I visited a contract fire-protection company that runs its own fire trucks on industrial sites and repairs them in its own workshops. It wants a remote-controlled fire monitor with a jet and fog nozzle, a control box and two keypads, one on a lead and one cordless, so that the crew can stay out of the heat. They would take about 300 a year.

- Inlet: the truck's riser ends in an ASME B16.5 flange, 4 inch, class 150, with eight 19 mm holes on a 190.5 mm circle.
- Water: 4,800 L/min with 7 bar at the nozzle. Everything that holds water is to be rated for 16 bar.
- Aim: at least 300 degrees round, and from 25 degrees below level to 75 above. A full sweep round may take 45 s.
- Spray: from a straight jet to a fog at least 100 degrees wide, within 12 s.
- Without power it must hold its aim, and the crew must still be able to aim it and set the spray with common hand tools.
- The nozzle is changed on the truck. Their other tips have a female G 3 1/2 thread.
- Supply: 12 V from a 15 A way of the truck's fuse panel. The control box sits 3.5 m of cable away.
- Each operating point needs its own stop. If the cordless link drops out, movement must end within a second.
- Space on the roof: 900 mm above the flange face, and a swing of 450 mm radius. The whole set may weigh 35 kg.
- It lives outdoors in rain, spray and road dirt: IP65.
- Seals, bearings and drive parts must be replaceable in their workshop, one at a time.

They expect a middle-priced product. Price counts, but they remember repair bills longer than the invoice.

**Design reasoning**

## What the water does to the machine

At 7 bar water leaves at √(2 × 700,000 / 1,000) = 37.4 m/s. With 80 L/s that gives a recoil of 80 × 37.4 = 3.0 kN. At 16 bar with the nozzle open it grows to 3.0 × 16/7 = 6.9 kN. These two cases size the structure; the motors only need to work in the first.

## One loop, with the jet close to the pan axis

The simplest waterway rises on the pan axis and turns sideways into the tilt joint. The tilt swivel and elbow need 118 mm from the collar face to the jet line, so the recoil would twist the pan drive with at least 3,000 × 0.118 = 354 N m. A waterway split into two branches balances the jet, but needs a second tilt swivel with its own seals and balls.

I take a single loop that swings out to 251 mm and comes back to the tilt swivel. The jet then passes 10 mm from the pan axis, which leaves 30 N m. It also crosses the tilt axis, so recoil puts no torque on that drive. The tilt axis stands 427 mm above the flange face.

The loop is A356, sand cast round one core and heat treated to T6. Its wall is 7 mm and grows inward to 18 mm at the neck behind the upper collar, where the recoil's moment enters. Growing outward would narrow the 11 mm gap between collar and loop, which the sand has to fill.

## Swivels that turn under load

A level jet puts about 3,000 × 0.336 = 1,010 N m on the pan swivel, and water pressure adds about 6 kN of lift. Plain bushes 93 mm apart would carry 10.9 kN each on average. At a friction of 0.1 they would ask 10,900 × 0.1 × (0.057 + 0.063) = 130 N m, more than the drive's rated 119 N m.

So each swivel runs on two rows of loose balls: 25 and 28 of 14 mm on pan, 44 and 48 of 8 mm on tilt. Steel balls would dent aluminium races, so they are polyamide-imide. The worst contact is estimated at 169 MPa at 7 bar. Contact stress follows the cube root of load, so 16 bar gives about 223 MPa, against first yield at 290 MPa.

The inner halves are 6061-T6 sleeves, turned from tube and hard anodised. The water and weather seals lie still in the housing and slide on the anodised lands. A relief valve lets seepage and spent grease out of each gear chamber.

## Drives that hold without a brake

A spur train would need a brake. I cut 60 teeth of module 2 into each sleeve and drive them with a single-start stainless worm of 24 mm pitch diameter. Its lead angle is atan(2/24) = 4.8 degrees, which greased metal holds. Two starts would double the speed, but at 9.5 degrees the aim could run back.

- **Pan:** recoil takes 30 N m; with seals and balls I estimate 45 N m.
- **Tilt:** the weight of elbow, nozzle and water takes about 20 N m, plus seal friction.
- **Available on each:** 5.5 N m × 60 × 0.36 = 119 N m from a 60 W gearmotor at 83 rpm, which turns the axis at 8.3 degrees/s.

At its current limit the drive reaches 170 N m, which pushes the worm endwise with 170/0.060 = 2.8 kN. Two stainless thrust bearings take that, one for each direction, and a threaded brass carrier sets the end play. Under a cap, the worm's far end has a 10 mm hexagon for hand aiming.

Hall sensors end the travel. Pins in the sleeve meet a dog-point screw a few degrees later.

## A nozzle that changes its spray

A fixed baffle on a stem spreads the water with a cone of 120 degrees. A sleeve slides 25 mm forward over the barrel and gathers the fog into a jet. The gap at the baffle is 2,250 mm², and the jet's ring round it is 2,460 mm².

A 25 W motor turns a 24:1 worm pair and a 2 mm lead screw. That gives 1800/24 × 2 = 150 mm/min, or 2.5 mm/s, with 1,100 N. Water hardly loads the sleeve endwise, as its bore is straight past the seal, so the force is there for friction. The rod pushes 73 mm off centre on a slide that is at least 81 mm long. At a friction of 0.2 this wastes 2 × 0.2 × 73/81 = 36% of the push, so the sleeve doesn't jam.

The outlet is a brass ring with a male G 3 1/2 thread. The nozzle's coupling turns on its own ball row, so the nozzle and its motor keep their angle while it is screwed on.

## Processes for 300 a year

The two housings, loop, elbow and nozzle gear housing are sand castings, since metal moulds for five shapes have few parts to pay for them. They carry draft, and machining stock where they seat. The inlet flange is cast in one with the pan housing.

Round pieces are turned from bar or tube, and the worm wheels are hobbed. Flat lids and gaskets are laser cut. Only the bumper and the key mats need rubber moulds. Motors, bearings, balls, seals, connectors and plastic enclosures are bought.

## Electrics and the stop chain

All cables run outside the waterway. The link cable between the two terminal boxes has slack for the whole pan travel. The long cable has 2.5 mm² cores for the main motors, and the tilt motor loses 0.55 V, or 4.6%, on the way.

The stop buttons of the box and the tethered keypad lie in series with the main relay's coil, so they work without the controller. The cordless keypad's button sends a stop telegram. Half a second without its heartbeat also drops the relay.

## Assembly and repair

The pan sleeve goes into its housing, the balls are fed through side holes, and the worm is wound in from the motor end. The loop screws onto the sleeve. The tilt housing can't be screwed in, because its worm tube would strike the loop, so it enters a bayonet and turns 15 degrees. Dog-point screws lock both collars. The elbow is screwed and pinned to the tilt sleeve before that sleeve enters its housing. The nozzle comes last, before the terminal boxes are closed.

For new seals, the worm and stop screw come out, the balls roll out through their holes, and the sleeve lifts out. Thread lockers are of medium strength, so hand tools undo them. The worm bushes are pressed in and need a puller.

## Check against the brief

- **Flange and tip thread:** met, with eight 19 mm holes on a 190.5 mm circle, and a male G 3 1/2 for their female tips.
- **Flow:** to be tested. 2,250 mm² × 37.4 m/s × 0.95 = 80 L/s leaves no room for a poorer discharge coefficient; if the test shows one, the gap at the baffle must be widened. Water runs at 13 m/s through the 88 mm sleeve and at 18.6 m/s through the loop's 74 mm neck, so the inlet needs more than 7 bar. Slowing to 12.0 m/s behind the neck alone costs 1,000 × (18.6 − 12.0)²/2 = 22,000 Pa, or 0.2 bar. The whole loss from flange to nozzle has yet to be worked out, and the buyer must then be asked whether the truck's pump covers it.
- **16 bar:** to be tested. The loop's neck is the weakest spot worked out so far. With an 11 mm wall it would bear an estimated 147 MPa against yield at 165 MPa, and that margin of 1.12 is too small for a casting that could break beside the crew. At 18 mm its section modulus is (55⁴ − 37⁴)/(55⁴ − 44⁴) = 1.35 times as large, which brings the estimate down to 147/1.35 = 109 MPa and the margin up to 1.5. The loop's bend has flattened sides of only 7 mm, which pressure bends as well; their stress must be calculated before the test, and the wall thickened if it is too high.
- **Travel:** met, with 330 degrees round and −30 to +85 degrees.
- **Sweep:** met at rated motor speed, 330/8.3 = 40 s.
- **Spray:** 25 mm takes 10 s, met. The fog's width is to be tested.
- **Holding aim:** to be tested under road vibration.
- **Hand setting:** met, but slow for the spray. Full pan takes 55 turns, full tilt 19, and the full spray range, on a 5 mm hexagon, 25/2 × 24 = 300.
- **Supply:** the controller runs two axes at a time at most. Both main motors draw 2 × 6.3 = 12.6 A and the electronics up to 1 A, met. At the limit of 8.9 A that each has when it runs without the other, both together would draw 17.8 A and miss the 15 A. So while both run, the controller holds each to its rated 6.3 A, which with the electronics makes 13.6 A. One main motor and the nozzle motor, both at their limits, draw slightly more: 8.9 + 4.1 + 1 = 14.0 A. That leaves 1.0 A; to be tested with the truck's fuse.
- **Cable:** met, 4 m.
- **Stops:** one at each operating point, met. The half-second cut-off is to be tested.
- **Space:** met, 833 mm high at the worst elevation, about 78 degrees, and 408 mm swing radius, both with the spray sleeve forward.
- **Mass:** estimated at 31.3 kg before the change to the swivels, to be weighed with it.
- **IP65:** to be tested.
- **Repair:** met for seals, balls, worms and motors, missed for the swivels' wheel teeth and ball races. The wheel teeth are anodised aluminium, part of the sleeve, so worn teeth cost a whole sleeve. The ball races are cut into sleeve and housing, so a worn race costs that piece too. The life of both is to be tested. The teeth must become a separate rim on each sleeve, and the races separate rings in sleeve and housing. The pan swivel must grow for them, as a ring round its 128 mm lower race can't pass the housing's 126 mm mouth; whether the tilt swivel must grow too, and what all this adds in mass and price, has to be worked out.
- **Price:** not costed; this has to be done for 300 a year before release.

The model that follows still has the one-piece teeth and races, which hold up its release. Nobody may stand near it under pressure until the whole waterway has passed its test at 16 bar.

design.py (build123d, millimetres) builds the pieces and their assembly, and ends with product, the parts list, where each made piece names the folder of its shop programs. Its other words: bodies: what moves as one, the first standing still; joins: how the copies of a body hold; joints: a tree, each at 0 in the pose drawn; stops: copies that meet at the end of a range; couples: gears, screws, belts and cables; cables: drawn only; order: each copy with the way it comes from, and how far; show: about six seconds of the product at work; stands: false if it is held, hung or bolted down; mounted: what a wall, door or bench holds; beside: lies by the product; carries: the load of its use; yearly: how many are made in a year; spec: the ratings, loads, sizes and flows of such a product; drives: what moves each axis; tools: tool points with their payload; harnesses: wires and cables with their ends, holds and runs, cut to length. Part 1 of 4:

FILE: design.py
"""Remote-controlled fire monitor: 4 inch inlet, electric jet and fog nozzle, control box and two keypads."""
import functools
import math

from build123d import *


# ---------------------------------------------------------------- axes
PAN_WORM_Z = 104
TILT_Z = 427
TILT_WORM_X = -84
JET_X = 10
ELEVATION = 54
PAN_RANGE = (-165, 165)
ELEVATION_RANGE = (-30, 85)
TILT_RANGE = tuple(angle - ELEVATION for angle in ELEVATION_RANGE)
STROKE = 25  # fog to straight stream

# ---------------------------------------------------------------- foundry and threads
WALL = 7
STOCK = 3
DRAFT = 1.5
COARSE = {3: 0.5, 4: 0.7, 5: 0.8, 6: 1, 8: 1.25, 10: 1.5, 12: 1.75}

# ---------------------------------------------------------------- inlet: ASME B16.5 flange, 4 inch, class 150, cast in one with the pan housing
FLANGE_D, FLANGE_T = 228.6, 24
RAISED_FACE_D, RAISED_FACE_H = 157.2, 1.6
BOLT_CIRCLE, BOLT_HOLE, BOLTS = 190.5, 19, 8
HUB_D, HUB_TOP, INLET_R = 146, 33, 51

# ---------------------------------------------------------------- swivels; w runs along a swivel from its worm toward its mouth
BAND_R, NECK_R, STEP_R = 79, 71, 74
WATER_R, PILOT_R, INNER_LAND_R, OUTER_LAND_R = 46, 54, 57, 63
WAIST_R, WAIST_CONE = 44, 12  # the pan sleeve's bore narrows under its races
PLAY = 0.08  # a side, on spigots and slides
LAND_PLAY, MOUTH_PLAY = 0.3, 0.45  # a side, sleeve in housing; under the recoil the pan balls give 0.15 at the pilot and 0.23 at the mouth
# A level jet at 7 bar puts 990 N m and 6 kN of thrust on the pan rows. The worst ball bears 1230 N at 167 MPa, on tilt 310 N at 169 MPa; it first yields at 290 MPa.
BALL_D, RACE_RIM = {"pan": 14, "tilt": 8}, {"pan": 1, "tilt": 0.5}
BALL_PLAY = 0.07  # radial; anodising takes 0.015 of it, and turning scatters it by 0.03
RACE_OFFSET = 0.035  # each groove's middle lies beyond the ball's, so that thrust bears on its flank
RACE_R = {joint: (d + BALL_PLAY) / 2 + RACE_OFFSET for joint, d in BALL_D.items()}
INNER_RACE_W, OUTER_RACE_W, BALLS = {"pan": -59, "tilt": -16}, {"pan": 34, "tilt": 29}, {"pan": (25, 28), "tilt": (44, 48)}
# The tilt rows are filled where the recoil loads them least. On pan the load goes all round, so the plugs there carry the race across their holes
FILL_ANGLE = {"pan": 0, "tilt": 300}
BALL_PLUG_THREAD, BALL_PLUG_L, BALL_PLUG_COLLAR, BALL_PLUG_SEAT_D = (10, 1), 8, (14, 3), 14.5  # DIN 908
RACE_PLUG_D, RACE_PLUG_L, RACE_PLUG_SEAT, RACE_PLUG_RELIEF = 16, 10.3, 11.5, 0.05  # the seat is measured from the row's middle
RACE_PLUG_FLANGE, RACE_PLUG_SCREWS, RACE_PLUG_TAPPED = (32, 4), (-12, 12), 7.2
PILOT_PLAY = 0.03  # a side, on diameters that centre a piece
RELIEF_END_W, LAND_START_W = 20, 24
STOP_W, STOP_OVERRUN, STOP_SCREW, STOP_PIN, STOP_PIN_FLOOR = 15, 13, (12, 20), (10, 14), 48  # pin and screw meet 9 degrees apart
STOP_ANGLE, STOP_SEAT, STOP_SEAT_D = {"pan": 90, "tilt": 270}, 77.2, 24  # opposite the motor
MAGNET, MAGNET_W = {"pan": (6, 3), "tilt": (10, 5)}, {"pan": -43, "tilt": 12.5}
MAGNET_LEAD = {"pan": 7, "tilt": 9}  # degrees before a magnet's middle at which its sensor switches
MOUTH_W = {"pan": 62, "tilt": 40}
PILOT_END_W, WATER_SEAL_W = {"pan": -93, "tilt": -50}, {"pan": -86, "tilt": -38}
HOUSING_END_W = {"pan": -PAN_WORM_Z, "tilt": -50}
WATER_CORD, WEATHER_CORD, STATIC_CORD = 3.5, 2, 2.5
STATIC_SQUEEZE, SWIVEL_SQUEEZE, LIGHT_SQUEEZE = 0.2, 0.15, 0.12  # of an O-ring's cord
SENSOR_SEAT = {"pan": 69.5, "tilt": 73.5}
TILT_SENSOR_DROP = 9
NIPPLE_SEAT, PAN_NIPPLE_W, TILT_NIPPLE_W, TILT_NIPPLE_Y = 76.5, -5, 12, 13
# A relief valve at the bottom of each gear chamber lets out spent grease and what seeps past the water seal.
DRAIN_THREAD, DRAIN_L, DRAIN_SEAT_D, DRAIN_SEAT, PAN_DRAIN_Y, PAN_DRAIN_W = (8, 1), 6, 15, {"pan": 68.5, "tilt": 92.5}, 11, -71.5

# ---------------------------------------------------------------- loop
LOWER_COLLAR_R, LOWER_COLLAR_Z, LOWER_COLLAR_L, LOWER_SOCKET_L = 66.5, 171, 28, 24
UPPER_COLLAR_R, UPPER_COLLAR_W, UPPER_COLLAR_L, UPPER_SOCKET_L = 71, -24, 31, 26.5
UPPER_COLLAR_X = TILT_WORM_X + UPPER_COLLAR_W
# The lower collar screws onto the pan sleeve by a square thread; at 16 bar and its recoil the flanks bear 50 MPa
COLLAR_LEAD, COLLAR_DEPTH, COLLAR_TURNS, COLLAR_THREAD_Z, THREAD_PLAY = 4, 1.5, 4, (2, 14.5), 0.1
# The tilt housing's worm tube can't swing round past the loop, so the upper collar is a bayonet; it is drawn with its lugs home on their lips
BAYONET_LUGS, BAYONET_H, BAYONET_LIP, BAYONET_END = 12, 3, 12, 17.5
BAYONET_TURN, BAYONET_CORNER, BAYONET_PLAY, SEAL_STEP = 180 / BAYONET_LUGS, 3, 0.3, 2
COLLAR_SCREW, COLLAR_SCREW_Z, COLLAR_SCREW_ANGLES, COLLAR_SLOT = (8, 12), 7, (90, 270), (8, 5.6)  # their dog points stand in slots and carry the torque
# A waterway's rows: x and z on one flank, x and z on the other, half width, fullness of the first flank (2 is an ellipse).
LOOP_ROWS = [(56, 190, -56, 190, 56, 2), (53, 224, -57, 202, 57, 2.1), (41, 256, -60, 211, 58, 2.2), (18, 283, -65, 218, 59, 2.5),
             (-13, 302, -74, 222, 60, 2.7), (-48, 314, -86, 223, 61, 2.9), (-80, 320, -104, 223, 62, 3), (-106, 322, -132, 225, 63, 3),
             (-125, 324, -165, 232, 63, 3), (-139, 330, -199, 250, 64, 3), (-147, 339, -228, 278, 65, 3), (-150, 348, -246, 318, 66, 2.9),
             (-150, 356, -251, 363, 66, 2.8), (-149, 363, -239, 408, 64, 2.5), (-146, 369, -212, 447, 61, 2.3), (-140, 372, -173, 473, 57, 2.1),
             (-130, 372, -130, 482, 55, 2)]
# The neck behind the upper collar carries the recoil's moment, so the wall grows inward over the last rows
NECK_WALLS = (9, 12, 16, 18)  # at 16 bar and its recoil the neck bears an estimated 109 MPa
NECK_BLEND = 8
CLIP_X = -131

# ---------------------------------------------------------------- thrust ball bearing 51102
THRUST_BORE = 15  # bore of the shaft washer
THRUST_OD = 28  # outside diameter of the housing washer
THRUST_H = 9  # height
THRUST_HB = 16  # bore of the housing washer, clear of the shaft
THRUST_R = 0.3  # smallest corner radius of the washers
THRUST_BALL = 4.762  # ball diameter
THRUST_N = 12  # balls

# ---------------------------------------------------------------- worm drives; z runs along the worm toward the motor, x toward the swivel
MODULE, WHEEL_TEETH, WHEEL_WIDTH, THROAT_WIDTH, WORM_PITCH_D, WORM_L = 2, 60, 14, 11, 24, 40
CENTRES = (MODULE * WHEEL_TEETH + WORM_PITCH_D) / 2
LEAD_ANGLE = math.degrees(math.atan(MODULE / WORM_PITCH_D))
BACKLASH = 0.06  # of the module, on each of worm and wheel
TUBE_R, TUBE_END, WORM_BORE = 21, 66, 28.5
PAN_TUBE_R, PAN_TUBE_DRAFT = 22.5, (1, 3)  # toward the motor and toward the cap; thickest in its middle, as the pan tube is drawn endwise from the sand
THRUST_Z, JOURNAL_D = 26, THRUST_BORE
THRUST_SEAT, BACKING_T = THRUST_Z + THRUST_H, 2.5  # an ISO 7089 M14 washer widens the worm's shoulder for the bearing
BUSH_D, BUSH_L, BUSH_PRESS = 21, 15, 0.045  # s7 in H7
WORM_SEAL, WORM_SEAL_Z = (JOURNAL_D, BUSH_D, 3), THRUST_SEAT + 1 + BUSH_L
STUB_D, STUB_Z, STUB_END, HEX_END, HEX_L, HEX_AF = 10, 56, 74, -73, 10, 10
KEY_W, KEY_L, KEY_DEPTH, WORM_KEY_Z, MOTOR_KEY_Z = 3, 12, 1.8, 65, 85
CARRIER_THREAD, CAP_THREAD, CAP_SEAT_D, CAP_RING = (30, 1.5), (22, 1), 30, (22.2, 27, 1.5)
PAD_Z, PAD_T, PAD_L, PAD_W = 98, 8, 105, 82
PAD_SPIGOT_D, PAD_SCREWS = 38, [(28, -11), (28, 11)]  # the pad is screwed on, as the lathe can't swing it on its housing
PAD_SPIGOT_Z, PLATE_SOCKET_L = PAD_Z + 5.5, 6  # the spigot stands through the pad and centres the motor plate on the worm
SPIGOT_SEAL, MOTOR_SEAL = (PAD_SPIGOT_D, 2), (42, 2)  # bore and cord of the O-rings in the motor plate
PAD_CLIP_X = 36
PLATE_L, PLATE_T = 104, 10
PLATE_HOLES = [(x, y) for x in (-46, 46) for y in (-27, 27)]
MOTOR_Z = PAD_Z + PLATE_T
MOTOR_SIDE, MOTOR_CIRCLE, MOTOR_PILOT = 80, 94, 34  # 80 mm gearmotor frame
GEARHEAD_END, MOTOR_FLANGE_END, FINS_END, MOTOR_END = 149, 159, 224, 253
MOTOR_SEAM_Z, SEAM = 218, 0.7
MOTOR_COVER_HOLES = [(x, y) for x in (-19, 19) for y in (-35.5, 35.5)]
BOX_Z, BOX_L, BOX_W, BOX_H, BOX_WALL, BOX_FLOOR, BOX_END_WALL = 202, 84, 44, 26, 4, 3, 8
BOX_GLAND_X, BOX_ENTRY_Z, BOX_LEADS_X = 12, 13, -18
BOX_SEAM_X, BOX_SEAM_W, BOX_SEAM_DEPTH = BOX_L / 2 - BOX_END_WALL, 2, 0.5
BOX_FEET = [(-30, 0), (24, 0)]
BOX_LID_HOLES = [(x, y) for x in (-38, 38) for y in (-18, 18)]
BOX_GASKET_T, BOX_GAP, BOX_POST, BOX_LID_T = 1.5, 1, 12, 2  # the lid stops on four corner posts, with its foam squeezed by a third
GLAND_THREAD = (12, 1.5)
SOCKET_HOLE, SOCKET_SCREWS = {"monitor": 19, "keypad": 16}, {"monitor": 20, "keypad": 17}
SOCKET_THREAD, PLUG_R = {"monitor": 22, "keypad": 18}, {"monitor": 14, "keypad": 13}
CONTACT_R = 6.5  # the monitor connector's ten contacts stand 4 apart, for cores of 2.5 mm2

# ---------------------------------------------------------------- elbow and nozzle; z runs along the jet from the tilt axis, -y is the nozzle's top
ELBOW_GAP = 1  # half a pitch, so that the elbow can be screwed to its angle wherever its thread starts
ELBOW_FACE_W = MOUTH_W["tilt"] + ELBOW_GAP
ELBOW_FACE = TILT_WORM_X + ELBOW_FACE_W - JET_X
ELBOW_ROWS = [(-50, 52, -50, -54, 53, 2), (-48, 54, -18, -53, 55, 2), (-47, 56, 13, -39, 56, 2), (-47, 59, 38, -14, 56, 2),
              (-47, 64, 52, 20, 56, 2), (-48, 73, 54, 56, 54, 2), (-50, 90, 50, 90, 50, 2)]
ELBOW_THREAD, ELBOW_THREAD_L, ELBOW_PILOT_R, ELBOW_PILOT_L, ELBOW_SEAL_R, ELBOW_SPIGOT_L, ELBOW_BORE_R = (104, 2), 20, 50.5, 30, 49, 42, 43
ELBOW_SLOT = (STOP_PIN[0] + 3 * ELBOW_GAP, STOP_PIN[0] + 0.2)
OUTLET_R, OUTLET_Z, OUTLET_BAND_Z, OUTLET_BORE_R = 52, 104, 82, 42.5
GAUGE_Z, GAUGE_TOP = 52, 60
RING_THREAD = (94, 1.5)
HOSE_THREAD, RING_END, GASKET_T = (100.33, 2.309), 131.8, 4  # G 3 1/2; the coupling squeezes its gasket by a fifth
SWIVEL_Z, SWIVEL_END, SWIVEL_R, LUG_R, LUG_W, SWIVEL_TURN = 113, 151, 58.5, 71, 14, 80
SWIVEL_RACE_Z, SWIVEL_LAND_R, SWIVEL_BALL_D, SWIVEL_BALLS = 143, 50, 6, 50
BARREL_Z, BARREL_R, BARREL_BAND_Z, SLEEVE_Z, BARREL_END = 135, 48.5, 205, 248, 357
SLEEVE_R, SLIDE_R, SLIDE_SEAL_Z = 54.5, 48, 328
HEAD_R, HEAD_END, BUMPER_Z, BUMPER_END, BUMPER_R, BUMPER_RIBS = 75, 366, 321, 372, 87, 16
BEAD_Z = 340
KEY_SCREW_Z, KEY_SCREW_ANGLE, KEY_SLOT_W, KEY_SLOT_L, KEY_SLOT_R = 256, 90, 4.2, STROKE + 2, 45
SUPPORT_R, SUPPORT_Z, SUPPORT_END, BAFFLE_Z, BAFFLE_END, BAFFLE_R, STEM_THREAD = 38, 276, 306, 351, 367, 39, 12
BAFFLE_SEAT, BAFFLE_RECESS_R = BAFFLE_Z + 6, 14
TEETH_Z, TEETH_R, TEETH_BORE_R, TEETH_BASE, TEETH_H, FOG_TEETH, TEETH_GAP, TEETH_SCREW_R = 358, 70, 60, 4, 13, 24, 8.5, 65

# ---------------------------------------------------------------- nozzle actuator; u runs along its worm toward the motor
SCREW_X, SCREW_Y, SMALL_WORM_Z = -9, -72, 194
SMALL_MODULE, SMALL_TEETH, SMALL_WIDTH, SMALL_PITCH_D, SMALL_WORM_L = 1, 24, 8, 12, 16
SMALL_WORM_Y = SCREW_Y - (SMALL_MODULE * SMALL_TEETH + SMALL_PITCH_D) / 2
GEAR_CASE_R, GEAR_CASE_Z, GEAR_CASE_END, GEAR_FLANGE, COVER_SCREWS, COVER_T = 17.5, 177, 240, 38, 28, 5
BEARING_BORE, BEARING_D, BEARING_W = 12, 28, 8  # 6001
COVER_SPIGOT_L = 2  # centres the cover in the bearings' bore
REAR_BEARING_Z, FRONT_BEARING_Z = GEAR_CASE_Z + COVER_SPIGOT_L, 2 * SMALL_WORM_Z - GEAR_CASE_Z - BEARING_W
SMALL_TUBE_R, SMALL_TUBE_U, SMALL_BORE, SMALL_BORE_U, SMALL_BUSH_THREAD = 14, -24, 16, -13, (12, 1)
SMALL_PAD_U, SMALL_PAD_T, SMALL_PAD_L, SMALL_PAD_W = 51, 7, 78, 70
SMALL_SIDE, SMALL_CIRCLE, SMALL_MOTOR_L, SMALL_SHAFT_D, SMALL_SHAFT_L, GRUB_U = 60, 70, 92, 8, 27, 29  # 60 mm motor frame
SMALL_FLANGE_T = 9.5
SMALL_MOTOR_SEAL = (20, 2)  # bore and cord of the O-ring under the motor's flange
RIB_TOP = SMALL_WORM_Z + 17
FOOT_TOP, FOOT_X, FOOT_SCREWS, FOOT_Z = -61, (-19, 37), ((15, 16), (26, 20)), (218, 233)  # screws: x and length
FOOT_PIN, FOOT_PIN_AT = (5, 16), Vector(20.5, -43, sum(FOOT_Z) / 2)  # a dowel takes the thrust off the screws
LEAD_THREAD, LEAD_END = (10, 2), 256  # Tr10 x 2
GUIDE_D, GUIDE_END, GUIDE_THREAD = 24, 303, (24, 1)
ROD_D, ROD_Z, ROD_FLAT_Z, ROD_FLAT_T, ANCHOR_Z = 16, 216, 305, 8, 314.5
ROD_HEAD_D, ROD_HEAD_L, ROD_SEAL_Z = 19.5, 3, 272  # the head ends the forward stroke in the guide tube

# ---------------------------------------------------------------- controls; they lie on the floor beside the monitor
CONTROLS_AT, CONTROLS_TURN = (850, 150), -41
CASE = {"box": (200, 150, 60, 15), "keypad": (80, 160, 43, 12)}  # length, width, height of the base, height of the lid
CASE_WALL, CASE_CORNER, CASE_SCREW_INSET, CASE_DRAFT = 2.5, 7, 7, 1
KEYPADS_AT = [(-270, -40, -4), (165, -15, 0)]  # cordless, tethered: x, y, turn
PORT_Z, SUPPLY_X, SPARE_X, KEYPAD_PORT_Z, LARGE_GLAND = 30, -58, 54, 20, 20
BOX_STOP, KEYPAD_STOP = (-58, 42), (17.5, 31)  # x and z of a stop button on a far wall
BOARD_T, BOARD_SCREW, BOSS_HOLE = 1.6, (2.9, 8), (2.3, 7)
MAIN_BOARD, MAIN_BOARD_Z = (164, 100), 9
MAIN_BOARD_HOLES = [(x, y) for x in (-76, 0, 76) for y in (-44, 44)]
MAIN_BOARD_PLUGS = [(-72, -23), (0, 22), (26, -44), (-36, 43)]  # supply, monitor, keypad, stop button
KEY_BOARD, KEY_BOARD_DROP = (66, 146), 6
KEY_BOARD_HOLES = [(-27, -60), (27, -60), (-27, -20), (27, -20), (-12, 38), (12, 38)]
KEYS = [("round", 0, 65, 0), ("round", -23, 20, 0), ("round", 0, 20, 0), ("round", 23, 20, 0), ("bar", -23, 0, 0), ("round", 0, 0, 0), ("fan", 23, 0, 0),
        ("arrow", 0, -28, 90), ("arrow", -18, -43, 180), ("arrow", 18, -43, 0), ("arrow", 0, -57, 270)]  # shape, x, y, turn
KEY_BOARD_PLUGS = [(14, 9), (-14, 9)]
BATTERY_Y = -25
LAMPS = [(-21, 53), (21, 53)]

X, Y, Z = Vector(1, 0, 0), Vector(0, 1, 0), Vector(0, 0, 1)
CUT, KEEP = Mode.SUBTRACT, Mode.INTERSECT
INWARD, OUTWARD = -1, 1


# ================================================================ features
def at(origin, way=Z, across=None):
    """A place whose z axis points along way."""
    return Location(Plane(origin=origin, x_dir=across, z_dir=way))


def radial(angle, radius=1, z=0):
    return Vector(radius * math.cos(math.radians(angle)), radius * math.sin(math.radians(angle)), z)


def outward(angle, radius, z):
    return at(radial(angle, radius, z), radial(angle), Z)


def square_of(side):
    return [(x * side / 2, y * side / 2) for x in (-1, 1) for y in (-1, 1)]


def outline(points, plane=Plane.XY):
    clockwise = sum((b[0] - a[0]) * (b[1] + a[1]) for a, b in zip(points, [*points[1:], points[0]])) > 0
    with BuildSketch(plane) as sketch:
        with BuildLine():
            Polyline(*(points[::-1] if clockwise else points), close=True)
        make_face()
    return sketch.sketch


def panel(length, width, corner, plane=Plane.XY):
    with BuildSketch(plane) as sketch:
        RectangleRounded(length, width, corner)
    return sketch.sketch


def spin(points, mode=Mode.ADD, place=Location()):
    """Revolves a half section of (radius, z) points about the z axis of place."""
    revolve(place * outline(points, Plane.XZ), Axis.Z.located(place), mode=mode)


def cored(points):
    """Closes a contour to the axis."""
    return [(0, points[0][1]), *points, (0, points[-1][1])]


def rod(d, start, way, length, mode=Mode.ADD, end_d=None):
    with Locations(at(start, way)):
        if end_d is None:
            Cylinder(d / 2, length, align=(Align.CENTER, Align.CENTER, Align.MIN), mode=mode)
        else:
            Cone(d / 2, end_d / 2, length, align=(Align.CENTER, Align.CENTER, Align.MIN), mode=mode)


def bore(d, start, way, depth):
    rod(d, start, way, depth, CUT)


def drilled(d, start, way, depth, tip=140):
    """A blind hole that ends in the drill's point."""
    spin([(0, 0), (d / 2, 0), (d / 2, depth), (0, depth + d / 2 / math.tan(math.radians(tip / 2)))], CUT, at(start, way))


def tapped(d, start, way, depth, pitch=None):
    """A blind thread, drilled three pitches deeper."""
    pitch = pitch or COARSE[d]
    drilled(d - pitch, start, way, depth + 3 * pitch)
    bore(d, start, way, depth)


def block(xs, ys, zs, mode=Mode.ADD):
    with Locations((sum(xs) / 2, sum(ys) / 2, sum(zs) / 2)):
        Box(*(abs(b - a) for a, b in (xs, ys, zs)), mode=mode)


def hexagon(flats, z, height, mode=Mode.ADD, place=Location()):
    with BuildSketch(Plane.XY.offset(z)) as sketch:
        RegularPolygon(flats / 2, 6, major_radius=False)
    extrude(place * sketch.sketch, height, mode=mode)


def slot(length, width, plane, depth, mode=CUT):
    with BuildSketch(plane) as sketch:
        SlotOverall(length, width)
    extrude(sketch.sketch, depth, mode=mode)


def ring(r0, r1, z0, z1, mode=Mode.ADD, place=Location()):
    spin([(r0, z0), (r1, z0), (r1, z1), (r0, z1)], mode, place)


def seal_groove(face_r, z, cord, squeeze=STATIC_SQUEEZE, side=INWARD):
    """Floor radius, start and end of the groove for an O-ring, to that side of the face on which it seals."""
    half = (0.68 if side == INWARD else 0.62) * cord
    return face_r + side * (1 - squeeze) * cord, z - half, z + half


def groove(seal, place=Location()):
    floor, start, end = seal_groove(*seal)
    ring(floor, seal[0] + math.copysign(1, seal[0] - floor), start, end, CUT, place)


def face_groove(bore_d, cord):
    """Radii and depth of the groove for an O-ring under a flange."""
    return bore_d / 2, bore_d / 2 + 1.5 * cord, (1 - STATIC_SQUEEZE) * cord


def race(radius, z, groove_r):
    with Locations((0, 0, z)):
        Torus(radius, groove_r, mode=CUT)


def helical_groove(section, lead, turns, place=Location()):
    """Cuts a right-hand groove, whose section of (radius, z) points faces +x at the start of turn 0."""
    half_turn = Solid.sweep(outline(section, Plane.XZ).face(), Wire([Edge.make_helix(lead, lead / 2, section[0][0])]), is_frenet=True)
    for turn in turns:
        for part in (0, 0.5):
            add(place * Location((0, 0, (turn + part) * lead), 360 * part) * half_turn, mode=CUT)


def collar_groove(male):
    """Floor, open side, width and inner end of the groove of the lower collar's thread."""
    if male:
        return INNER_LAND_R - THREAD_PLAY, INNER_LAND_R + 2 * COLLAR_DEPTH, COLLAR_LEAD / 2 + 2 * THREAD_PLAY, COLLAR_THREAD_Z[1] + COLLAR_LEAD / 2
    return INNER_LAND_R + COLLAR_DEPTH, INNER_LAND_R - COLLAR_DEPTH, COLLAR_LEAD / 2, COLLAR_THREAD_Z[1]


def collar_thread(place, male):
    floor, mouth, width, z = collar_groove(male)
    helical_groove([(floor, z - width / 2), (mouth, z - width / 2), (mouth, z + width / 2), (floor, z + width / 2)], COLLAR_LEAD, range(-COLLAR_TURNS, 0), place)


def bayonet_gap(male):
    """Floor, open side and half width of the gap between two lugs, or between two lips of the socket."""
    return (OUTER_LAND_R - 0.5, OUTER_LAND_R + 12, 9.6) if male else (OUTER_LAND_R + BAYONET_H + 0.2, OUTER_LAND_R - 9, 10.3)


def bayonet_gaps(place, male):
    floor, mouth, half = bayonet_gap(male)
    with BuildSketch(Plane.XY.offset(BAYONET_LIP - 0.5 if male else 0)) as gaps:
        with PolarLocations((floor + mouth) / 2, BAYONET_LUGS, BAYONET_TURN):
            RectangleRounded(abs(mouth - floor), 2 * half, BAYONET_CORNER)
    extrude(place * gaps.sketch, BAYONET_END if male else BAYONET_LIP + 0.5, mode=CUT)


def duct_section(x0, z0, x1, z1, half, fullness, wall):
    middle, reach = Vector(x0 + x1, 0, z0 + z1) / 2, Vector(x0 - x1, 0, z0 - z1) / 2
    reach -= reach.normalized() * wall
    points = []
    for step in range(20):
        c, s = math.cos(step * math.pi / 10), math.sin(step * math.pi / 10)
        n = fullness if c > 0 else 1.5 + fullness / 4
        points.append(middle + (reach * c + Y * (half - wall) * s) / (abs(c) ** n + abs(s) ** n) ** (1 / n))
    return Wire([Edge.make_spline(points, periodic=True, parameters=list(range(21)))])


def duct(rows, wall=0, last_walls=()):
    """A waterway lofted through its rows; with a wall, the room inside it."""
    walls = [wall] * (len(rows) - len(last_walls)) + list(last_walls)
    return Solid.make_loft([duct_section(*row, thickness) for row, thickness in zip(rows, walls)])


def throat_rise(z):
    """How far a swivel's teeth rise at z from their middle, where they wrap round the worm."""
    return math.hypot(WORM_PITCH_D / 2, z) - WORM_PITCH_D / 2


def wheel_section(module, teeth, z, rise):
    """The involute teeth of a worm wheel at z from its middle."""
    pitch_r, pressure = module * teeth / 2, math.radians(20)
    root_r, base_r = pitch_r - 1.25 * module + rise, pitch_r * math.cos(pressure)
    thickness, twist = module * (math.pi / 2 - BACKLASH) + 2 * rise * math.tan(pressure), z * math.tan(math.radians(LEAD_ANGLE)) / pitch_r

    def flank(side, r, turn=0):
        roll = math.acos(min(base_r / r, 1))
        half = thickness / 2 / pitch_r + math.tan(pressure) - pressure - math.tan(roll) + roll
        return radial(turn + math.degrees(twist + side * half), r)

    radii = (root_r, (root_r + pitch_r + module) / 2, pitch_r + module)
    with BuildLine() as tooth:
        ThreePointArc(*(flank(-1, r) for r in radii))
        Line(flank(-1, radii[2]), flank(1, radii[2]))
        ThreePointArc(*(flank(1, r) for r in radii[::-1]))
        Line(flank(1, root_r), flank(-1, root_r, 360 / teeth))
    with BuildSketch(Plane.XY.offset(z)) as sketch:
        make_face([edge.rotate(Axis.Z, 360 * k / teeth) for k in range(teeth) for edge in tooth.edges()])
    return sketch.sketch


@functools.cache
def wheel_rim(module, teeth, width, bore_r, throat=0):
    """Over the width of their throat, teeth touch the worm along lines: 345 MPa at a swivel's rated torque."""
    spans = [(-width / 2, -throat / 2), [throat * k / 4 for k in range(-2, 3)], (throat / 2, width / 2)] if throat else [(-width / 2, 0, width / 2)]
    with BuildPart() as rim:
        for span in spans:
            loft([wheel_section(module, teeth, z, throat_rise(min(abs(z), throat / 2))) for z in span])
        Cylinder(bore_r, 2 * width, mode=CUT)
    return rim.part


def worm_gap(module, height):
    """Width of a worm's groove at that height above its pitch line."""
    return module * (math.pi / 2 + BACKLASH) + 2 * height * math.tan(math.radians(20))


def worm_thread(module, pitch_d, length):
    """Cuts a single right-hand start whose groove faces +x at z = 0."""
    lead, heights = math.pi * module, (-1.25 * module, 1.1 * module)
    flanks = [(pitch_d / 2 + h, side * worm_gap(module, h) / 2) for side in (-1, 1) for h in heights[::-side]]
    turns = math.ceil(length / 2 / lead + 0.4)
    helical_groove(flanks, lead, range(-turns, turns))


def turned(outside, inside=None):
    """A plain turned piece from its outer and inner contours, both listed along +z."""
    with BuildPart() as piece:
        spin([*outside, *inside[::-1]] if inside else cored(outside))
    return piece.part


def eased(r, start, end, edge=0.5):
    """A cylinder's contour with both edges broken; a negative edge for a bore."""
    return [(r - edge, start), (r, start + abs(edge)), (r, end - abs(edge)), (r - edge, end)]


# ================================================================ base and swivels
FLANGE_OUTSIDE = [(RAISED_FACE_D / 2, 0), (RAISED_FACE_D / 2 + RAISED_FACE_H, RAISED_FACE_H), (FLANGE_D / 2 - 1, RAISED_FACE_H), (FLANGE_D / 2, RAISED_FACE_H + 1),
                  (FLANGE_D / 2, FLANGE_T - 1.5), (FLANGE_D / 2 - 1.5, FLANGE_T), (HUB_D / 2 + 1, FLANGE_T), (HUB_D / 2, FLANGE_T + 1), (HUB_D / 2, HUB_TOP)]
FLANGE_SKIN = [(FLANGE_D / 2 + STOCK, -STOCK), (FLANGE_D / 2 + STOCK, FLANGE_T + STOCK), (HUB_D / 2 + 2 * STOCK, FLANGE_T + STOCK), (HUB_D / 2 + 1, HUB_TOP - 1),
               (NECK_R + 0.5, HUB_TOP), (NECK_R - 0.5, HUB_TOP + 2)]
BOLT_PLACES = [radial((k + 0.5) * 360 / BOLTS, BOLT_CIRCLE / 2, RAISED_FACE_H - PAN_WORM_Z) for k in range(BOLTS)]

MOTOR_SIDE_OF = {"pan": -1, "tilt": 1}  # the way along its housing's y in which each motor lies
HOUSING_SKIN = {
    "pan": [*((r, z - PAN_WORM_Z) for r, z in FLANGE_SKIN), (NECK_R + 0.7, -32), (NECK_R + 2.5, -29.5), (BAND_R - 2.5, -28), (BAND_R - 0.6, -25.5), (BAND_R, 0),
            (BAND_R - 1.2, 46), (BAND_R - 2, 48.5), (BAND_R - 4.5, 50), (73.5, 51), (73, 65)],
    "tilt": [(68.3, -53), (69, -30), (71, -27), (STEP_R - 0.3, -27), (STEP_R, -15), (STEP_R + 1, -13.5), (BAND_R - 2, -13), (BAND_R - 0.3, -10.5), (BAND_R, 0), (BAND_R - 1.1, 43)]}
# The spigots for the loop; z runs from a collar's face into the loop.
LOWER_COLLAR_W = LOWER_COLLAR_Z - PAN_WORM_Z
CREST_R, RELIEF_R, LOWER_LAND_R, LOWER_SPIGOT_L = INNER_LAND_R + COLLAR_DEPTH - THREAD_PLAY, INNER_LAND_R - 0.4, INNER_LAND_R - SEAL_STEP - PLAY, LOWER_SOCKET_L - 1
LOWER_SPIGOT = [(RELIEF_R, COLLAR_THREAD_Z[0]), (CREST_R, COLLAR_THREAD_Z[0]), (CREST_R, COLLAR_THREAD_Z[1] - 1), (RELIEF_R, COLLAR_THREAD_Z[1]), (LOWER_LAND_R, COLLAR_THREAD_Z[1]),
                (LOWER_LAND_R, LOWER_SPIGOT_L - 1.2), (LOWER_LAND_R - 0.7, LOWER_SPIGOT_L)]
BAYONET_R, UPPER_LAND_R, UPPER_SPIGOT_L = OUTER_LAND_R + BAYONET_H, OUTER_LAND_R - SEAL_STEP - PLAY, UPPER_COLLAR_W - HOUSING_END_W["tilt"]
UPPER_SPIGOT = [(OUTER_LAND_R - PLAY, -BAYONET_PLAY), (OUTER_LAND_R - PLAY, BAYONET_LIP), (BAYONET_R, BAYONET_LIP), (BAYONET_R, BAYONET_END - 0.5), (BAYONET_R - 0.5, BAYONET_END),
                (UPPER_LAND_R, BAYONET_END), (UPPER_LAND_R, UPPER_SPIGOT_L - 1.2), (UPPER_LAND_R - 0.7, UPPER_SPIGOT_L)]
SPIGOTS = {"pan": (at((0, 0, LOWER_COLLAR_W), Z, X), LOWER_COLLAR_R), "tilt": (at((0, 0, UPPER_COLLAR_W), -Z, X), UPPER_COLLAR_R)}  # its place on its piece, and its collar's radius
PAN_SPIGOT_SEAL = (INNER_LAND_R - SEAL_STEP, LOWER_COLLAR_W + LOWER_SPIGOT_L - 4, STATIC_CORD)
TILT_SPIGOT_SEAL = (OUTER_LAND_R - SEAL_STEP, HOUSING_END_W["tilt"] + 4, STATIC_CORD)
HOUSING_FOOT = {"pan": [(r, z - PAN_WORM_Z) for r, z in FLANGE_OUTSIDE], "tilt": [(r, UPPER_COLLAR_W - z) for r, z in UPPER_SPIGOT[::-1]]}
PAN_CROWN = [(BAND_R - 4.5, 50), (70.5, 50), (70.5, 55), (69.5, 56), (67.5, 56), (67.5, MOUTH_W["pan"] - 1), (66.5, MOUTH_W["pan"])]


def collar_slots(joint):
    """The floors of a spigot's slots for the collar screws."""
    place, collar_r = SPIGOTS[joint]
    return [Plane(place * outward(angle, collar_r - COLLAR_SCREW[1], COLLAR_SCREW_Z)) for angle in COLLAR_SCREW_ANGLES]


def housing_bore(joint):
    start, floor, mouth = HOUSING_END_W[joint], PILOT_END_W[joint] - 1, MOUTH_W[joint]
    if joint == "pan":
        entry = [(INLET_R, start), (WATER_R, floor - 3), (WATER_R, floor), (PILOT_R, floor), (PILOT_R, PAN_DRAIN_W - 9.5), (INNER_LAND_R, PAN_DRAIN_W - 4.5)]
    else:
        entry = [(PILOT_R + 0.5, start), (PILOT_R, start + 0.5), (PILOT_R, -31), (INNER_LAND_R, -26)]
    return [*entry, (INNER_LAND_R, -9), (INNER_LAND_R + 0.5, -8.5), (OUTER_LAND_R, -8.5), (OUTER_LAND_R, mouth - 1.2), (OUTER_LAND_R + 0.7, mouth)]


def races(joint):
    """Radius, place and number of balls of each row."""
    return list(zip((INNER_LAND_R, OUTER_LAND_R), (INNER_RACE_W[joint], OUTER_RACE_W[joint]), BALLS[joint]))


def cut_races(joint, side, plays=(0, 0)):
    """Both grooves of a housing or a sleeve, with their rims rounded into its lands."""
    groove_r = RACE_R[joint]
    for (radius, w, _), play in zip(races(joint), plays):
        with BuildSketch(Plane.XZ) as section:
            with Locations((radius - side * RACE_OFFSET, w)):
                Circle(groove_r)
            with Locations((radius + side * (play - groove_r), w)):
                Rectangle(2 * groove_r, 2 * groove_r + 3)
            fillet([corner for corner in section.vertices() if abs(abs(corner.Y - w) - groove_r) < 1], RACE_RIM[joint])
        revolve(section.sketch, Axis.Z, mode=CUT)


def ball_plug_places(joint):
    """Tight on its seat, a screw plug ends 0.1 off the balls."""
    seat = RACE_PLUG_SEAT if joint == "pan" else BALL_D[joint] / 2 + 0.1 + BALL_PLUG_L
    return [outward(FILL_ANGLE[joint], radius + seat, w) for radius, w, _ in races(joint)]


def swivel_seals(joint):
    """The water seal and the weather seal lie still in the housing, and the sleeve's hard anodised lands turn in them"""
    return [(PILOT_R - LAND_PLAY, WATER_SEAL_W[joint], WATER_CORD, SWIVEL_SQUEEZE, OUTWARD), (OUTER_LAND_R - MOUTH_PLAY, MOUTH_W[joint] - 3.5, WEATHER_CORD, STATIC_SQUEEZE, OUTWARD)]


def stop_screw_place(joint):
    return outward(STOP_ANGLE[joint], STOP_SEAT, STOP_W)


def sensor_place(joint):
    if joint == "pan":
        return at((-SENSOR_SEAT[joint], 0, MAGNET_W[joint]), -X)
    return at((-TILT_SENSOR_DROP, SENSOR_SEAT[joint], MAGNET_W[joint]), Y, Z)  # over the magnets' track beside the teeth, not in the worm's plane


def nipple_place(joint):
    return at((0, NIPPLE_SEAT, PAN_NIPPLE_W), Y) if joint == "pan" else at((NIPPLE_SEAT, TILT_NIPPLE_Y, TILT_NIPPLE_W), X)


def drain_place(joint):
    return at((-DRAIN_SEAT[joint], PAN_DRAIN_Y, PAN_DRAIN_W) if joint == "pan" else (-DRAIN_SEAT[joint], 0, 0), -X, Y)


def housing_ports(joint):
    """The tapped holes through a housing's wall: places, width of the spot face, thread and depth."""
    plugs = {"ball plug": (ball_plug_places(joint), BALL_PLUG_SEAT_D, BALL_PLUG_THREAD, 15)} if joint == "tilt" else {}
    return {**plugs, "stop screw": ([stop_screw_place(joint)], STOP_SEAT_D, (STOP_SCREW[0], COARSE[STOP_SCREW[0]]), 19),
            "sensor": ([sensor_place(joint)], 20, (12, 1), 18), "grease nipple": ([nipple_place(joint)], 12, (6, 1), 18), "relief valve": ([drain_place(joint)], DRAIN_SEAT_D, DRAIN_THREAD, 16)}


@functools.cache
def housing_casting(joint):
    """The outside of a swivel housing as cast. The tilt housing is parted in the plane of its worm; the pan housing, for its flange, across the worm."""
    side = MOTOR_SIDE_OF[joint]
    front, end = side * (PAD_SPIGOT_Z + STOCK), -side * (TUBE_END + 1.5)
    tube_r, endwise, sideways = (PAN_TUBE_R, PAN_TUBE_DRAFT, 0) if joint == "pan" else (TUBE_R, (0, 0), DRAFT)
    with BuildPart() as tube:
        with BuildSketch(Plane.XZ) as section:
            with Locations((-CENTRES / 2, 0)):
                SlotCenterToCenter(CENTRES, 2 * tube_r)
        for toward, taper in zip((-Y, Y), endwise):
            extrude(section.sketch, PAD_SPIGOT_Z + 2 * STOCK, dir=toward, taper=taper)
        plan = [(-110, front), (-33, front), (-30, 0), (-24, -side * 60), (-54, end), (-110, end)]
        extrude(outline(plan), tube_r + 1, both=True, taper=sideways, mode=KEEP)
    with BuildPart() as casting:
        body = add(turned(HOUSING_SKIN[joint]))
        add(tube.part)
        fillet(new_edges(body, tube.part, combined=casting.part), 2)
    return casting.part


def housing(joint):
    side, mouth, foot, end = MOTOR_SIDE_OF[joint], MOUTH_W[joint], HOUSING_FOOT[joint], HOUSING_END_W[joint]
    front, far, inward = Vector(-CENTRES, side * PAD_SPIGOT_Z, 0), Vector(-CENTRES, -side * TUBE_END, 0), Y * -side
    spigot_r, spigot_l = PAD_SPIGOT_D / 2 - 0.01, PAD_SPIGOT_Z - PAD_Z + PAD_T
    with BuildPart() as case:
        add(housing_casting(joint))
        spin([(0, end), *foot, (FLANGE_D, foot[-1][1]), (FLANGE_D, end - 10), (0, end - 10)], CUT)
        crown = PAN_CROWN if joint == "pan" else [(BAND_R, mouth)]
        spin([(BAND_R + 1, crown[0][1]), *crown, (0, mouth), (0, mouth + 5), (BAND_R + 1, mouth + 5)], CUT)
        spin(cored(housing_bore(joint)), CUT)
        cut_races(joint, OUTWARD)
        for seal in swivel_seals(joint):
            groove(seal)
        # the seats of the motor pad and the worm
        spin([(0, 0), (spigot_r - 0.7, 0), (spigot_r, 0.7), (spigot_r, spigot_l), (50, spigot_l), (50, -5), (0, -5)], CUT, at(front, inward))
        bore(CAP_SEAT_D, far, inward, 5)
        bore(WORM_BORE, front, inward, PAD_SPIGOT_Z + THRUST_SEAT)
        bore(CARRIER_THREAD[0], front, inward, 18)
        bore(BUSH_D, far, -inward, TUBE_END - THRUST_Z)
        bore(CAP_THREAD[0], far, -inward, 11)
        for x, w in PAD_SCREWS:
            tapped(6, front + (x, 0, w) + inward * spigot_l, inward, 14)
        for places, seat_d, (d, _), depth in housing_ports(joint).values():
            for seat in map(Plane, places):
                bore(seat_d, seat.origin, seat.z_dir, 12)
                bore(d, seat.origin, -seat.z_dir, depth)
        if joint == "pan":
            for place in BOLT_PLACES:
                bore(BOLT_HOLE, place, Z, FLANGE_T)
            for seat in map(Plane, ball_plug_places(joint)):
                bore(RACE_PLUG_FLANGE[0] + 1, seat.origin, seat.z_dir, 8)
                bore(RACE_PLUG_D, seat.origin, -seat.z_dir, RACE_PLUG_SEAT + 2)
                for x in RACE_PLUG_SCREWS:
                    tapped(4, seat.origin + seat.x_dir * x, -seat.z_dir, RACE_PLUG_TAPPED)
        else:
            groove(TILT_SPIGOT_SEAL)
            bayonet_gaps(SPIGOTS[joint][0], male=True)
            for floor in collar_slots(joint):
                slot(*COLLAR_SLOT, floor, 5)
    return case.part


def make_pan_housing():
    return housing("pan")


def make_tilt_housing():
    return housing("tilt")


RACE_PLUG_OUTSIDE = [(RACE_PLUG_D / 2 - PILOT_PLAY - 0.2, -RACE_PLUG_L), (RACE_PLUG_D / 2 - PILOT_PLAY, 0.5 - RACE_PLUG_L), (RACE_PLUG_D / 2 - PILOT_PLAY, 0),
                     *eased(RACE_PLUG_FLANGE[0] / 2, 0, RACE_PLUG_FLANGE[1])]
RACE_PLUG_AXIS_Z = -OUTER_LAND_R - RACE_PLUG_SEAT
RACE_PLUG_GROOVE = (OUTER_LAND_R - RACE_OFFSET, RACE_R["pan"] + RACE_PLUG_RELIEF)


def make_race_plug():
    """Its two screws keep the groove in its end in line with the race; the relief keeps it from standing proud in either row"""
    with BuildPart() as plug:
        add(turned(RACE_PLUG_OUTSIDE))
        with Locations(at((0, 0, RACE_PLUG_AXIS_Z), X, Y)):
            Torus(*RACE_PLUG_GROOVE, mode=CUT)
        for x in RACE_PLUG_SCREWS:
            bore(4.2, (x, 0), Z, RACE_PLUG_FLANGE[1])
    return plug.part


SLEEVE_END_W = {"pan": LOWER_COLLAR_W + LOWER_SPIGOT_L, "tilt": MOUTH_W["tilt"]}
# Magnets come round to the sensor at the ends of the travel, one with its north pole out and one with its south; pins meet the stop screw just beyond.
TILT_SENSOR_ANGLE = 90 + math.degrees(math.asin(TILT_SENSOR_DROP / OUTER_LAND_R))
STOP_PIN_ANGLES = {"pan": [270], "tilt": [STOP_ANGLE["tilt"] - TILT_RANGE[0] + STOP_OVERRUN, STOP_ANGLE["tilt"] - TILT_RANGE[1] - STOP_OVERRUN]}
MAGNET_ANGLES = {joint: [sensor - ends[0] + MAGNET_LEAD[joint], sensor - ends[1] - MAGNET_LEAD[joint]]
                 for joint, sensor, ends in (("pan", 180, PAN_RANGE), ("tilt", TILT_SENSOR_ANGLE, TILT_RANGE))}
MAGNET_FLOOR = {"pan": INNER_LAND_R - 3.5, "tilt": INNER_LAND_R - 2.5}


def sleeve_outside(joint):
    start, step, mouth = PILOT_END_W[joint], INNER_RACE_W[joint] - BALL_D[joint] / 2 - 2.5, MOUTH_W[joint]
    pilot, inner, outer = PILOT_R - LAND_PLAY, INNER_LAND_R - LAND_PLAY, OUTER_LAND_R - MOUTH_PLAY
    contour = [(pilot - 1, start), (pilot, start + 2.5), (pilot, step - 5), (inner, step), (inner, RELIEF_END_W), (outer - 0.6, LAND_START_W - 1.2), (outer, LAND_START_W),
               (outer, mouth - 0.5), (outer - 0.5, mouth)]
    return [*contour, (RELIEF_R, mouth), *((r, LOWER_COLLAR_W + z) for r, z in LOWER_SPIGOT)] if joint == "pan" else contour


def sleeve_inside(joint):
    start, end = PILOT_END_W[joint], SLEEVE_END_W[joint]
    if joint == "pan":
        return [(WATER_R + 1, start), (WATER_R, start + 1), (WAIST_R, start + WAIST_CONE), (WAIST_R, end - WAIST_CONE), (WATER_R, end - 1), (WATER_R + 1, end)]
    # The elbow's O-ring passes clear of the thread and the pin holes, and a cone leads it into its own, smaller bore.
    thread_r, thread_end = ELBOW_THREAD[0] / 2, ELBOW_FACE_W - ELBOW_THREAD_L - 4
    floor, cone = (end - 0.5 - length for length in (ELBOW_SPIGOT_L, ELBOW_PILOT_L))
    return [(WATER_R + 1, start), (WATER_R, start + 1), (WATER_R, floor), (ELBOW_SEAL_R, floor), (ELBOW_SEAL_R, cone - 3), (ELBOW_PILOT_R, cone), (ELBOW_PILOT_R, thread_end),
            (thread_r, thread_end), (thread_r, end - 5.5), (thread_r + 0.5, end - 5), (thread_r + 0.5, end)]


def sleeve(joint):
    """The inner half of a swivel: ball races, seal lands and the worm wheel's teeth"""
    with BuildPart() as part:
        add(turned(sleeve_outside(joint), sleeve_inside(joint)))
        cut_races(joint, INWARD, (LAND_PLAY, MOUTH_PLAY))
        if joint == "pan":
            collar_thread(SPIGOTS[joint][0], male=True)
            groove(PAN_SPIGOT_SEAL)
            for floor in collar_slots(joint):
                slot(*COLLAR_SLOT, floor, 5)
        for angle in STOP_PIN_ANGLES[joint]:
            bore(STOP_PIN[0], radial(angle, STOP_PIN_FLOOR, STOP_W), radial(angle), STOP_PIN[1])
        for angle in MAGNET_ANGLES[joint]:
            drilled(MAGNET[joint][0] + 0.1, radial(angle, MAGNET_FLOOR[joint] + 4, MAGNET_W[joint]), -radial(angle), 4, 118)
        add(wheel_rim(MODULE, WHEEL_TEETH, WHEEL_WIDTH, PILOT_R, THROAT_WIDTH))
    return part.part


def make_pan_sleeve():
    return sleeve("pan")


def make_tilt_sleeve():
    return sleeve("tilt")


# Each collar's z runs from its face into the loop.
LOWER_COLLAR = at((0, 0, LOWER_COLLAR_Z), Z, X)
UPPER_COLLAR = at((UPPER_COLLAR_X, 0, TILT_Z), -X, Z)
COLLARS = [(LOWER_COLLAR, LOWER_COLLAR_R, LOWER_COLLAR_L, INNER_LAND_R, LOWER_SOCKET_L), (UPPER_COLLAR, UPPER_COLLAR_R, UPPER_COLLAR_L, OUTER_LAND_R, UPPER_SOCKET_L)]
CLIP_BOSS = Vector(CLIP_X, 0, TILT_Z + UPPER_COLLAR_R + 4)


@functools.cache
def loop_casting():
    with BuildPart() as casting:
        add(duct(LOOP_ROWS))
        for place, radius, length, _, _ in COLLARS:
            spin(cored([(radius, -STOCK), (radius, length - 2.5), (radius - 0.7, length - 0.7), (radius - 2.5, length), (59, length + 1.5), (52, length + 7)]), place=place)
        fillet([edge for edge in casting.edges().filter_by(GeomType.BSPLINE) if edge.center().Z > TILT_Z - UPPER_COLLAR_R], NECK_BLEND)
        rod(12, CLIP_BOSS + Z, -Z, 9, end_d=15)
    return casting.part


# Radius, start and end of the room behind the thread, and behind the lips.
COLLAR_ROOMS = [(INNER_LAND_R + COLLAR_DEPTH + 0.3, COLLAR_THREAD_Z[1] - 1.25, COLLAR_THREAD_Z[1] + 1.25), (bayonet_gap(male=False)[0], BAYONET_LIP, BAYONET_END + 0.5)]
COLLAR_SCREWS = [place * outward(angle, radius, COLLAR_SCREW_Z) for place, radius, *_ in COLLARS for angle in COLLAR_SCREW_ANGLES]


def make_loop():
    with BuildPart() as loop:
        add(loop_casting())
        collar_thread(LOWER_COLLAR, male=False)
        add(duct(LOOP_ROWS, WALL, NECK_WALLS), mode=CUT)
        for (place, radius, _, socket_r, depth), (room_r, lip, floor) in zip(COLLARS, COLLAR_ROOMS):
            seal_r = socket_r - SEAL_STEP
            spin(cored([(radius + 1, -STOCK - 1), (radius + 1, 0), (socket_r + 0.5, 0), (socket_r, 0.5), (socket_r, lip), (room_r, lip), (room_r, floor),
                        (seal_r + 0.8, floor), (seal_r, floor + 0.8), (seal_r, depth)]), CUT, place)
        bayonet_gaps(UPPER_COLLAR, male=False)
        for mouth in map(Plane, COLLAR_SCREWS):
            bore(COLLAR_SCREW[0], mouth.origin + mouth.z_dir, -mouth.z_dir, COLLAR_SCREW[1])
        bore(14, CLIP_BOSS, Z, 2)
        tapped(4, CLIP_BOSS, -Z, 6.6)
    return loop.part


ELBOW_INLET = at((ELBOW_FACE, 0, 0), X, Z)
ELBOW_SPIGOT = [(ELBOW_SEAL_R - 0.65, -ELBOW_SPIGOT_L), (ELBOW_SEAL_R - 0.05, 1.2 - ELBOW_SPIGOT_L), (ELBOW_SEAL_R - 0.05, -ELBOW_PILOT_L - 3), (ELBOW_PILOT_R - 0.05, -ELBOW_PILOT_L),
                (ELBOW_PILOT_R - 0.05, -ELBOW_THREAD_L), (ELBOW_THREAD[0] / 2, 1.5 - ELBOW_THREAD_L), (ELBOW_THREAD[0] / 2, 0)]
ELBOW_SEAL = (ELBOW_SEAL_R, 3.5 - ELBOW_SPIGOT_L, WEATHER_CORD)
ELBOW_PIN_ANGLES = [angle + 90 - ELEVATION for angle in STOP_PIN_ANGLES["tilt"]]  # the stop pins reach into slots in the elbow, and key its thread
ELBOW_PIN_SEATS = [Plane(ELBOW_INLET * outward(angle, STOP_PIN_FLOOR, STOP_W - ELBOW_FACE_W)) for angle in ELBOW_PIN_ANGLES]

OUTLET_SOCKET = [(RING_THREAD[0] / 2, OUTLET_Z - 17), (RING_THREAD[0] / 2, OUTLET_Z - 0.5), (RING_THREAD[0] / 2 + 0.5, OUTLET_Z)]


@functools.cache
def elbow_casting():
    with BuildPart() as casting:
        add(duct(ELBOW_ROWS))
        spin(cored([(54.5, -ELBOW_SPIGOT_L - STOCK), (54.5, -5), (57, -2.5), (OUTER_LAND_R, -2), (OUTER_LAND_R, 5.5), (OUTER_LAND_R - 1.5, 7.5), (57, 10), (50, 14)]), place=ELBOW_INLET)
        spin(cored([(OUTLET_R - 5, OUTLET_BAND_Z - 4), (OUTLET_R, OUTLET_BAND_Z), (OUTLET_R, OUTLET_Z + STOCK)]))
        rod(19, (0, -GAUGE_TOP, GAUGE_Z), Y, 12, end_d=23)
        fillet([edge for edge in casting.edges().filter_by(GeomType.BSPLINE) if edge.is_closed and edge.length < 80], 2)
    return casting.part


@functools.cache
def elbow_room():
    with BuildPart() as room:
        add(duct(ELBOW_ROWS, WALL))
        rod(2 * ELBOW_BORE_R, (ELBOW_FACE + 5, 0, 0), -X, ELBOW_SPIGOT_L + 32)
        rod(2 * OUTLET_BORE_R - 1, (0, 0, OUTLET_Z - 15), Z, 45)
    return room.part


def make_outlet_elbow():
    with BuildPart() as elbow:
        add(elbow_casting())
        add(elbow_room(), mode=CUT)
        spin([(0, -ELBOW_SPIGOT_L), *ELBOW_SPIGOT, (OUTER_LAND_R + 2, 0), (OUTER_LAND_R + 2, -50), (0, -50)], CUT, ELBOW_INLET)
        groove(ELBOW_SEAL, ELBOW_INLET)
        for seat in ELBOW_PIN_SEATS:
            slot(*ELBOW_SLOT, seat, 5)
        spin(cored([*OUTLET_SOCKET, (OUTLET_R + 1, OUTLET_Z), (OUTLET_R + 1, OUTLET_Z + 5)]), CUT)
        bore(10, (0, -GAUGE_TOP, GAUGE_Z), Y, 20)
    return elbow.part


# ================================================================ worm drives
WORM_TIP_R, WORM_NECK_R = WORM_PITCH_D / 2 + MODULE, 9.4
WORM_HALF = [(WORM_TIP_R, WORM_L / 2 - 2), (WORM_NECK_R, WORM_L / 2), (WORM_NECK_R, THRUST_Z - BACKING_T), (JOURNAL_D / 2 + 0.006, THRUST_Z - BACKING_T), (JOURNAL_D / 2 + 0.006, THRUST_Z + 4),
             (JOURNAL_D / 2 - 0.025, THRUST_Z + 5), (JOURNAL_D / 2 - 0.025, STUB_Z - 1), (JOURNAL_D / 2 - 0.6, STUB_Z)]
WORM_OUTSIDE = [(5.5, HEX_END), (6, HEX_END + 0.5), (6, -STUB_Z), *((r, -z) for r, z in WORM_HALF[::-1]), *WORM_HALF,
                (STUB_D / 2 - 0.015, STUB_Z), (STUB_D / 2 - 0.015, STUB_END - 0.5), (STUB_D / 2 - 0.5, STUB_END)]


def keyseat(z, shaft_d=STUB_D):
    return Plane(origin=(shaft_d / 2 - KEY_DEPTH, 0, z), x_dir=Z, z_dir=X)


def keyway(shaft_d, start, end):
    block((0, shaft_d / 2 + 1.4), (-KEY_W / 2, KEY_W / 2), (start, end), CUT)


def make_worm():
    with BuildPart() as worm:
        add(turned(WORM_OUTSIDE))
        worm_thread(MODULE, WORM_PITCH_D, WORM_L)
        slot(KEY_L, KEY_W, keyseat(WORM_KEY_Z), 3)
        with BuildSketch(Plane.XY.offset(HEX_END)):  # for a hand tool
            Circle(JOURNAL_D)
            RegularPolygon(HEX_AF / 2, 6, major_radius=False, mode=CUT)
        extrude(amount=HEX_L, mode=CUT)
    return worm.part


CARRIER_END, CARRIER_SLOT = PAD_SPIGOT_Z - 1, (5, 3)
CARRIER_OUTSIDE = [(WORM_BORE / 2 - 0.5, THRUST_SEAT), (WORM_BORE / 2 - 0.025, THRUST_SEAT + 0.8), (WORM_BORE / 2 - 0.025, CARRIER_END - 14),
                   (CARRIER_THREAD[0] / 2, CARRIER_END - 13), (CARRIER_THREAD[0] / 2, CARRIER_END - 1), (CARRIER_THREAD[0] / 2 - 1, CARRIER_END)]
CARRIER_INSIDE = eased(BUSH_D / 2, THRUST_SEAT, CARRIER_END, -0.4)


def make_bearing_carrier():
    with BuildPart() as carrier:
        add(turned(CARRIER_OUTSIDE, CARRIER_INSIDE))
        block((-20, 20), (-CARRIER_SLOT[0] / 2, CARRIER_SLOT[0] / 2), (CARRIER_END - CARRIER_SLOT[1], CARRIER_END), CUT)
    return carrier.part


CAP_AF, CAP_BRIM, CAP_H = 18, 2, 15
CAP_OUTSIDE = [(CAP_THREAD[0] / 2 - 0.7, -8), (CAP_THREAD[0] / 2, -7.3), (CAP_THREAD[0] / 2, -2), (10.2, -2), (10.2, 0), (13, 0), (13, CAP_BRIM), (10, CAP_BRIM), (10, CAP_H - 2), (8, CAP_H)]
CAP_HOLLOW = (14, 8)


def make_worm_cap():
    with BuildPart() as cap:
        add(turned(CAP_OUTSIDE))
        bore(CAP_HOLLOW[0], (0, 0, CAP_HOLLOW[1]), -Z, 20)
        with BuildSketch(Plane.XY.offset(CAP_BRIM)):
            Circle(CAP_AF)
            RegularPolygon(CAP_AF / 2, 6, major_radius=False, mode=CUT)
        extrude(amount=CAP_H, mode=CUT)
    return cap.part


MUFF_Z = (STUB_Z + 0.2, MOTOR_Z - 14.2)
MUFF_OUTSIDE, MUFF_INSIDE = eased(9.5, *MUFF_Z), eased(STUB_D / 2, *MUFF_Z, -0.5)


def make_drive_coupling():
    with BuildPart() as muff:
        add(turned(MUFF_OUTSIDE, MUFF_INSIDE))
        keyway(STUB_D, *MUFF_Z)
    return muff.part


MOTOR_HOLES = square_of(MOTOR_CIRCLE / math.sqrt(2))


SUNK_HEAD = 13.44  # ISO 10642 M6
PAD_CLIP_HOLE = Vector(PAD_CLIP_X, -PAD_W / 2, PAD_T / 2)


def make_motor_pad():
    with BuildPart() as pad:
        extrude(panel(PAD_L, PAD_W, 6), PAD_T)
        bore(PAD_SPIGOT_D, (0, 0), Z, PAD_T)
        for place in PLATE_HOLES:
            bore(6, place, Z, PAD_T)
        for place in PAD_SCREWS:
            spin(cored([(3.3, 0), (3.3, PAD_T + 3.1 - SUNK_HEAD / 2), (SUNK_HEAD / 2 + 0.2, PAD_T)]), CUT, at(place))
        tapped(4, PAD_CLIP_HOLE, Y, 6.6)
    return pad.part


SPIGOT_SEAL_RECESS = (SPIGOT_SEAL[0] / 2 + (1 - STATIC_SQUEEZE) * SPIGOT_SEAL[1], 1.3 * SPIGOT_SEAL[1])  # radius and depth
MOTOR_SEAL_GROOVE = face_groove(*MOTOR_SEAL)


def make_motor_plate():
    (recess_r, recess), (inner, outer, depth) = SPIGOT_SEAL_RECESS, MOTOR_SEAL_GROOVE
    with BuildPart() as plate:
        extrude(panel(PLATE_L, MOTOR_SIDE, 5), PLATE_T)
        spin(cored([(recess_r, 0), (recess_r, recess), (PAD_SPIGOT_D / 2, recess), (PAD_SPIGOT_D / 2, PLATE_SOCKET_L), (MOTOR_PILOT / 2, PLATE_SOCKET_L),
                    (MOTOR_PILOT / 2, PLATE_T - 0.5), (MOTOR_PILOT / 2 + 0.5, PLATE_T)]), CUT)
        ring(inner, outer, PLATE_T - depth, PLATE_T, CUT)
        for place in PLATE_HOLES:
            bore(6.6, place, Z, PLATE_T)
        for place in MOTOR_HOLES:
            bore(5, place, Z, PLATE_T)
    return plate.part
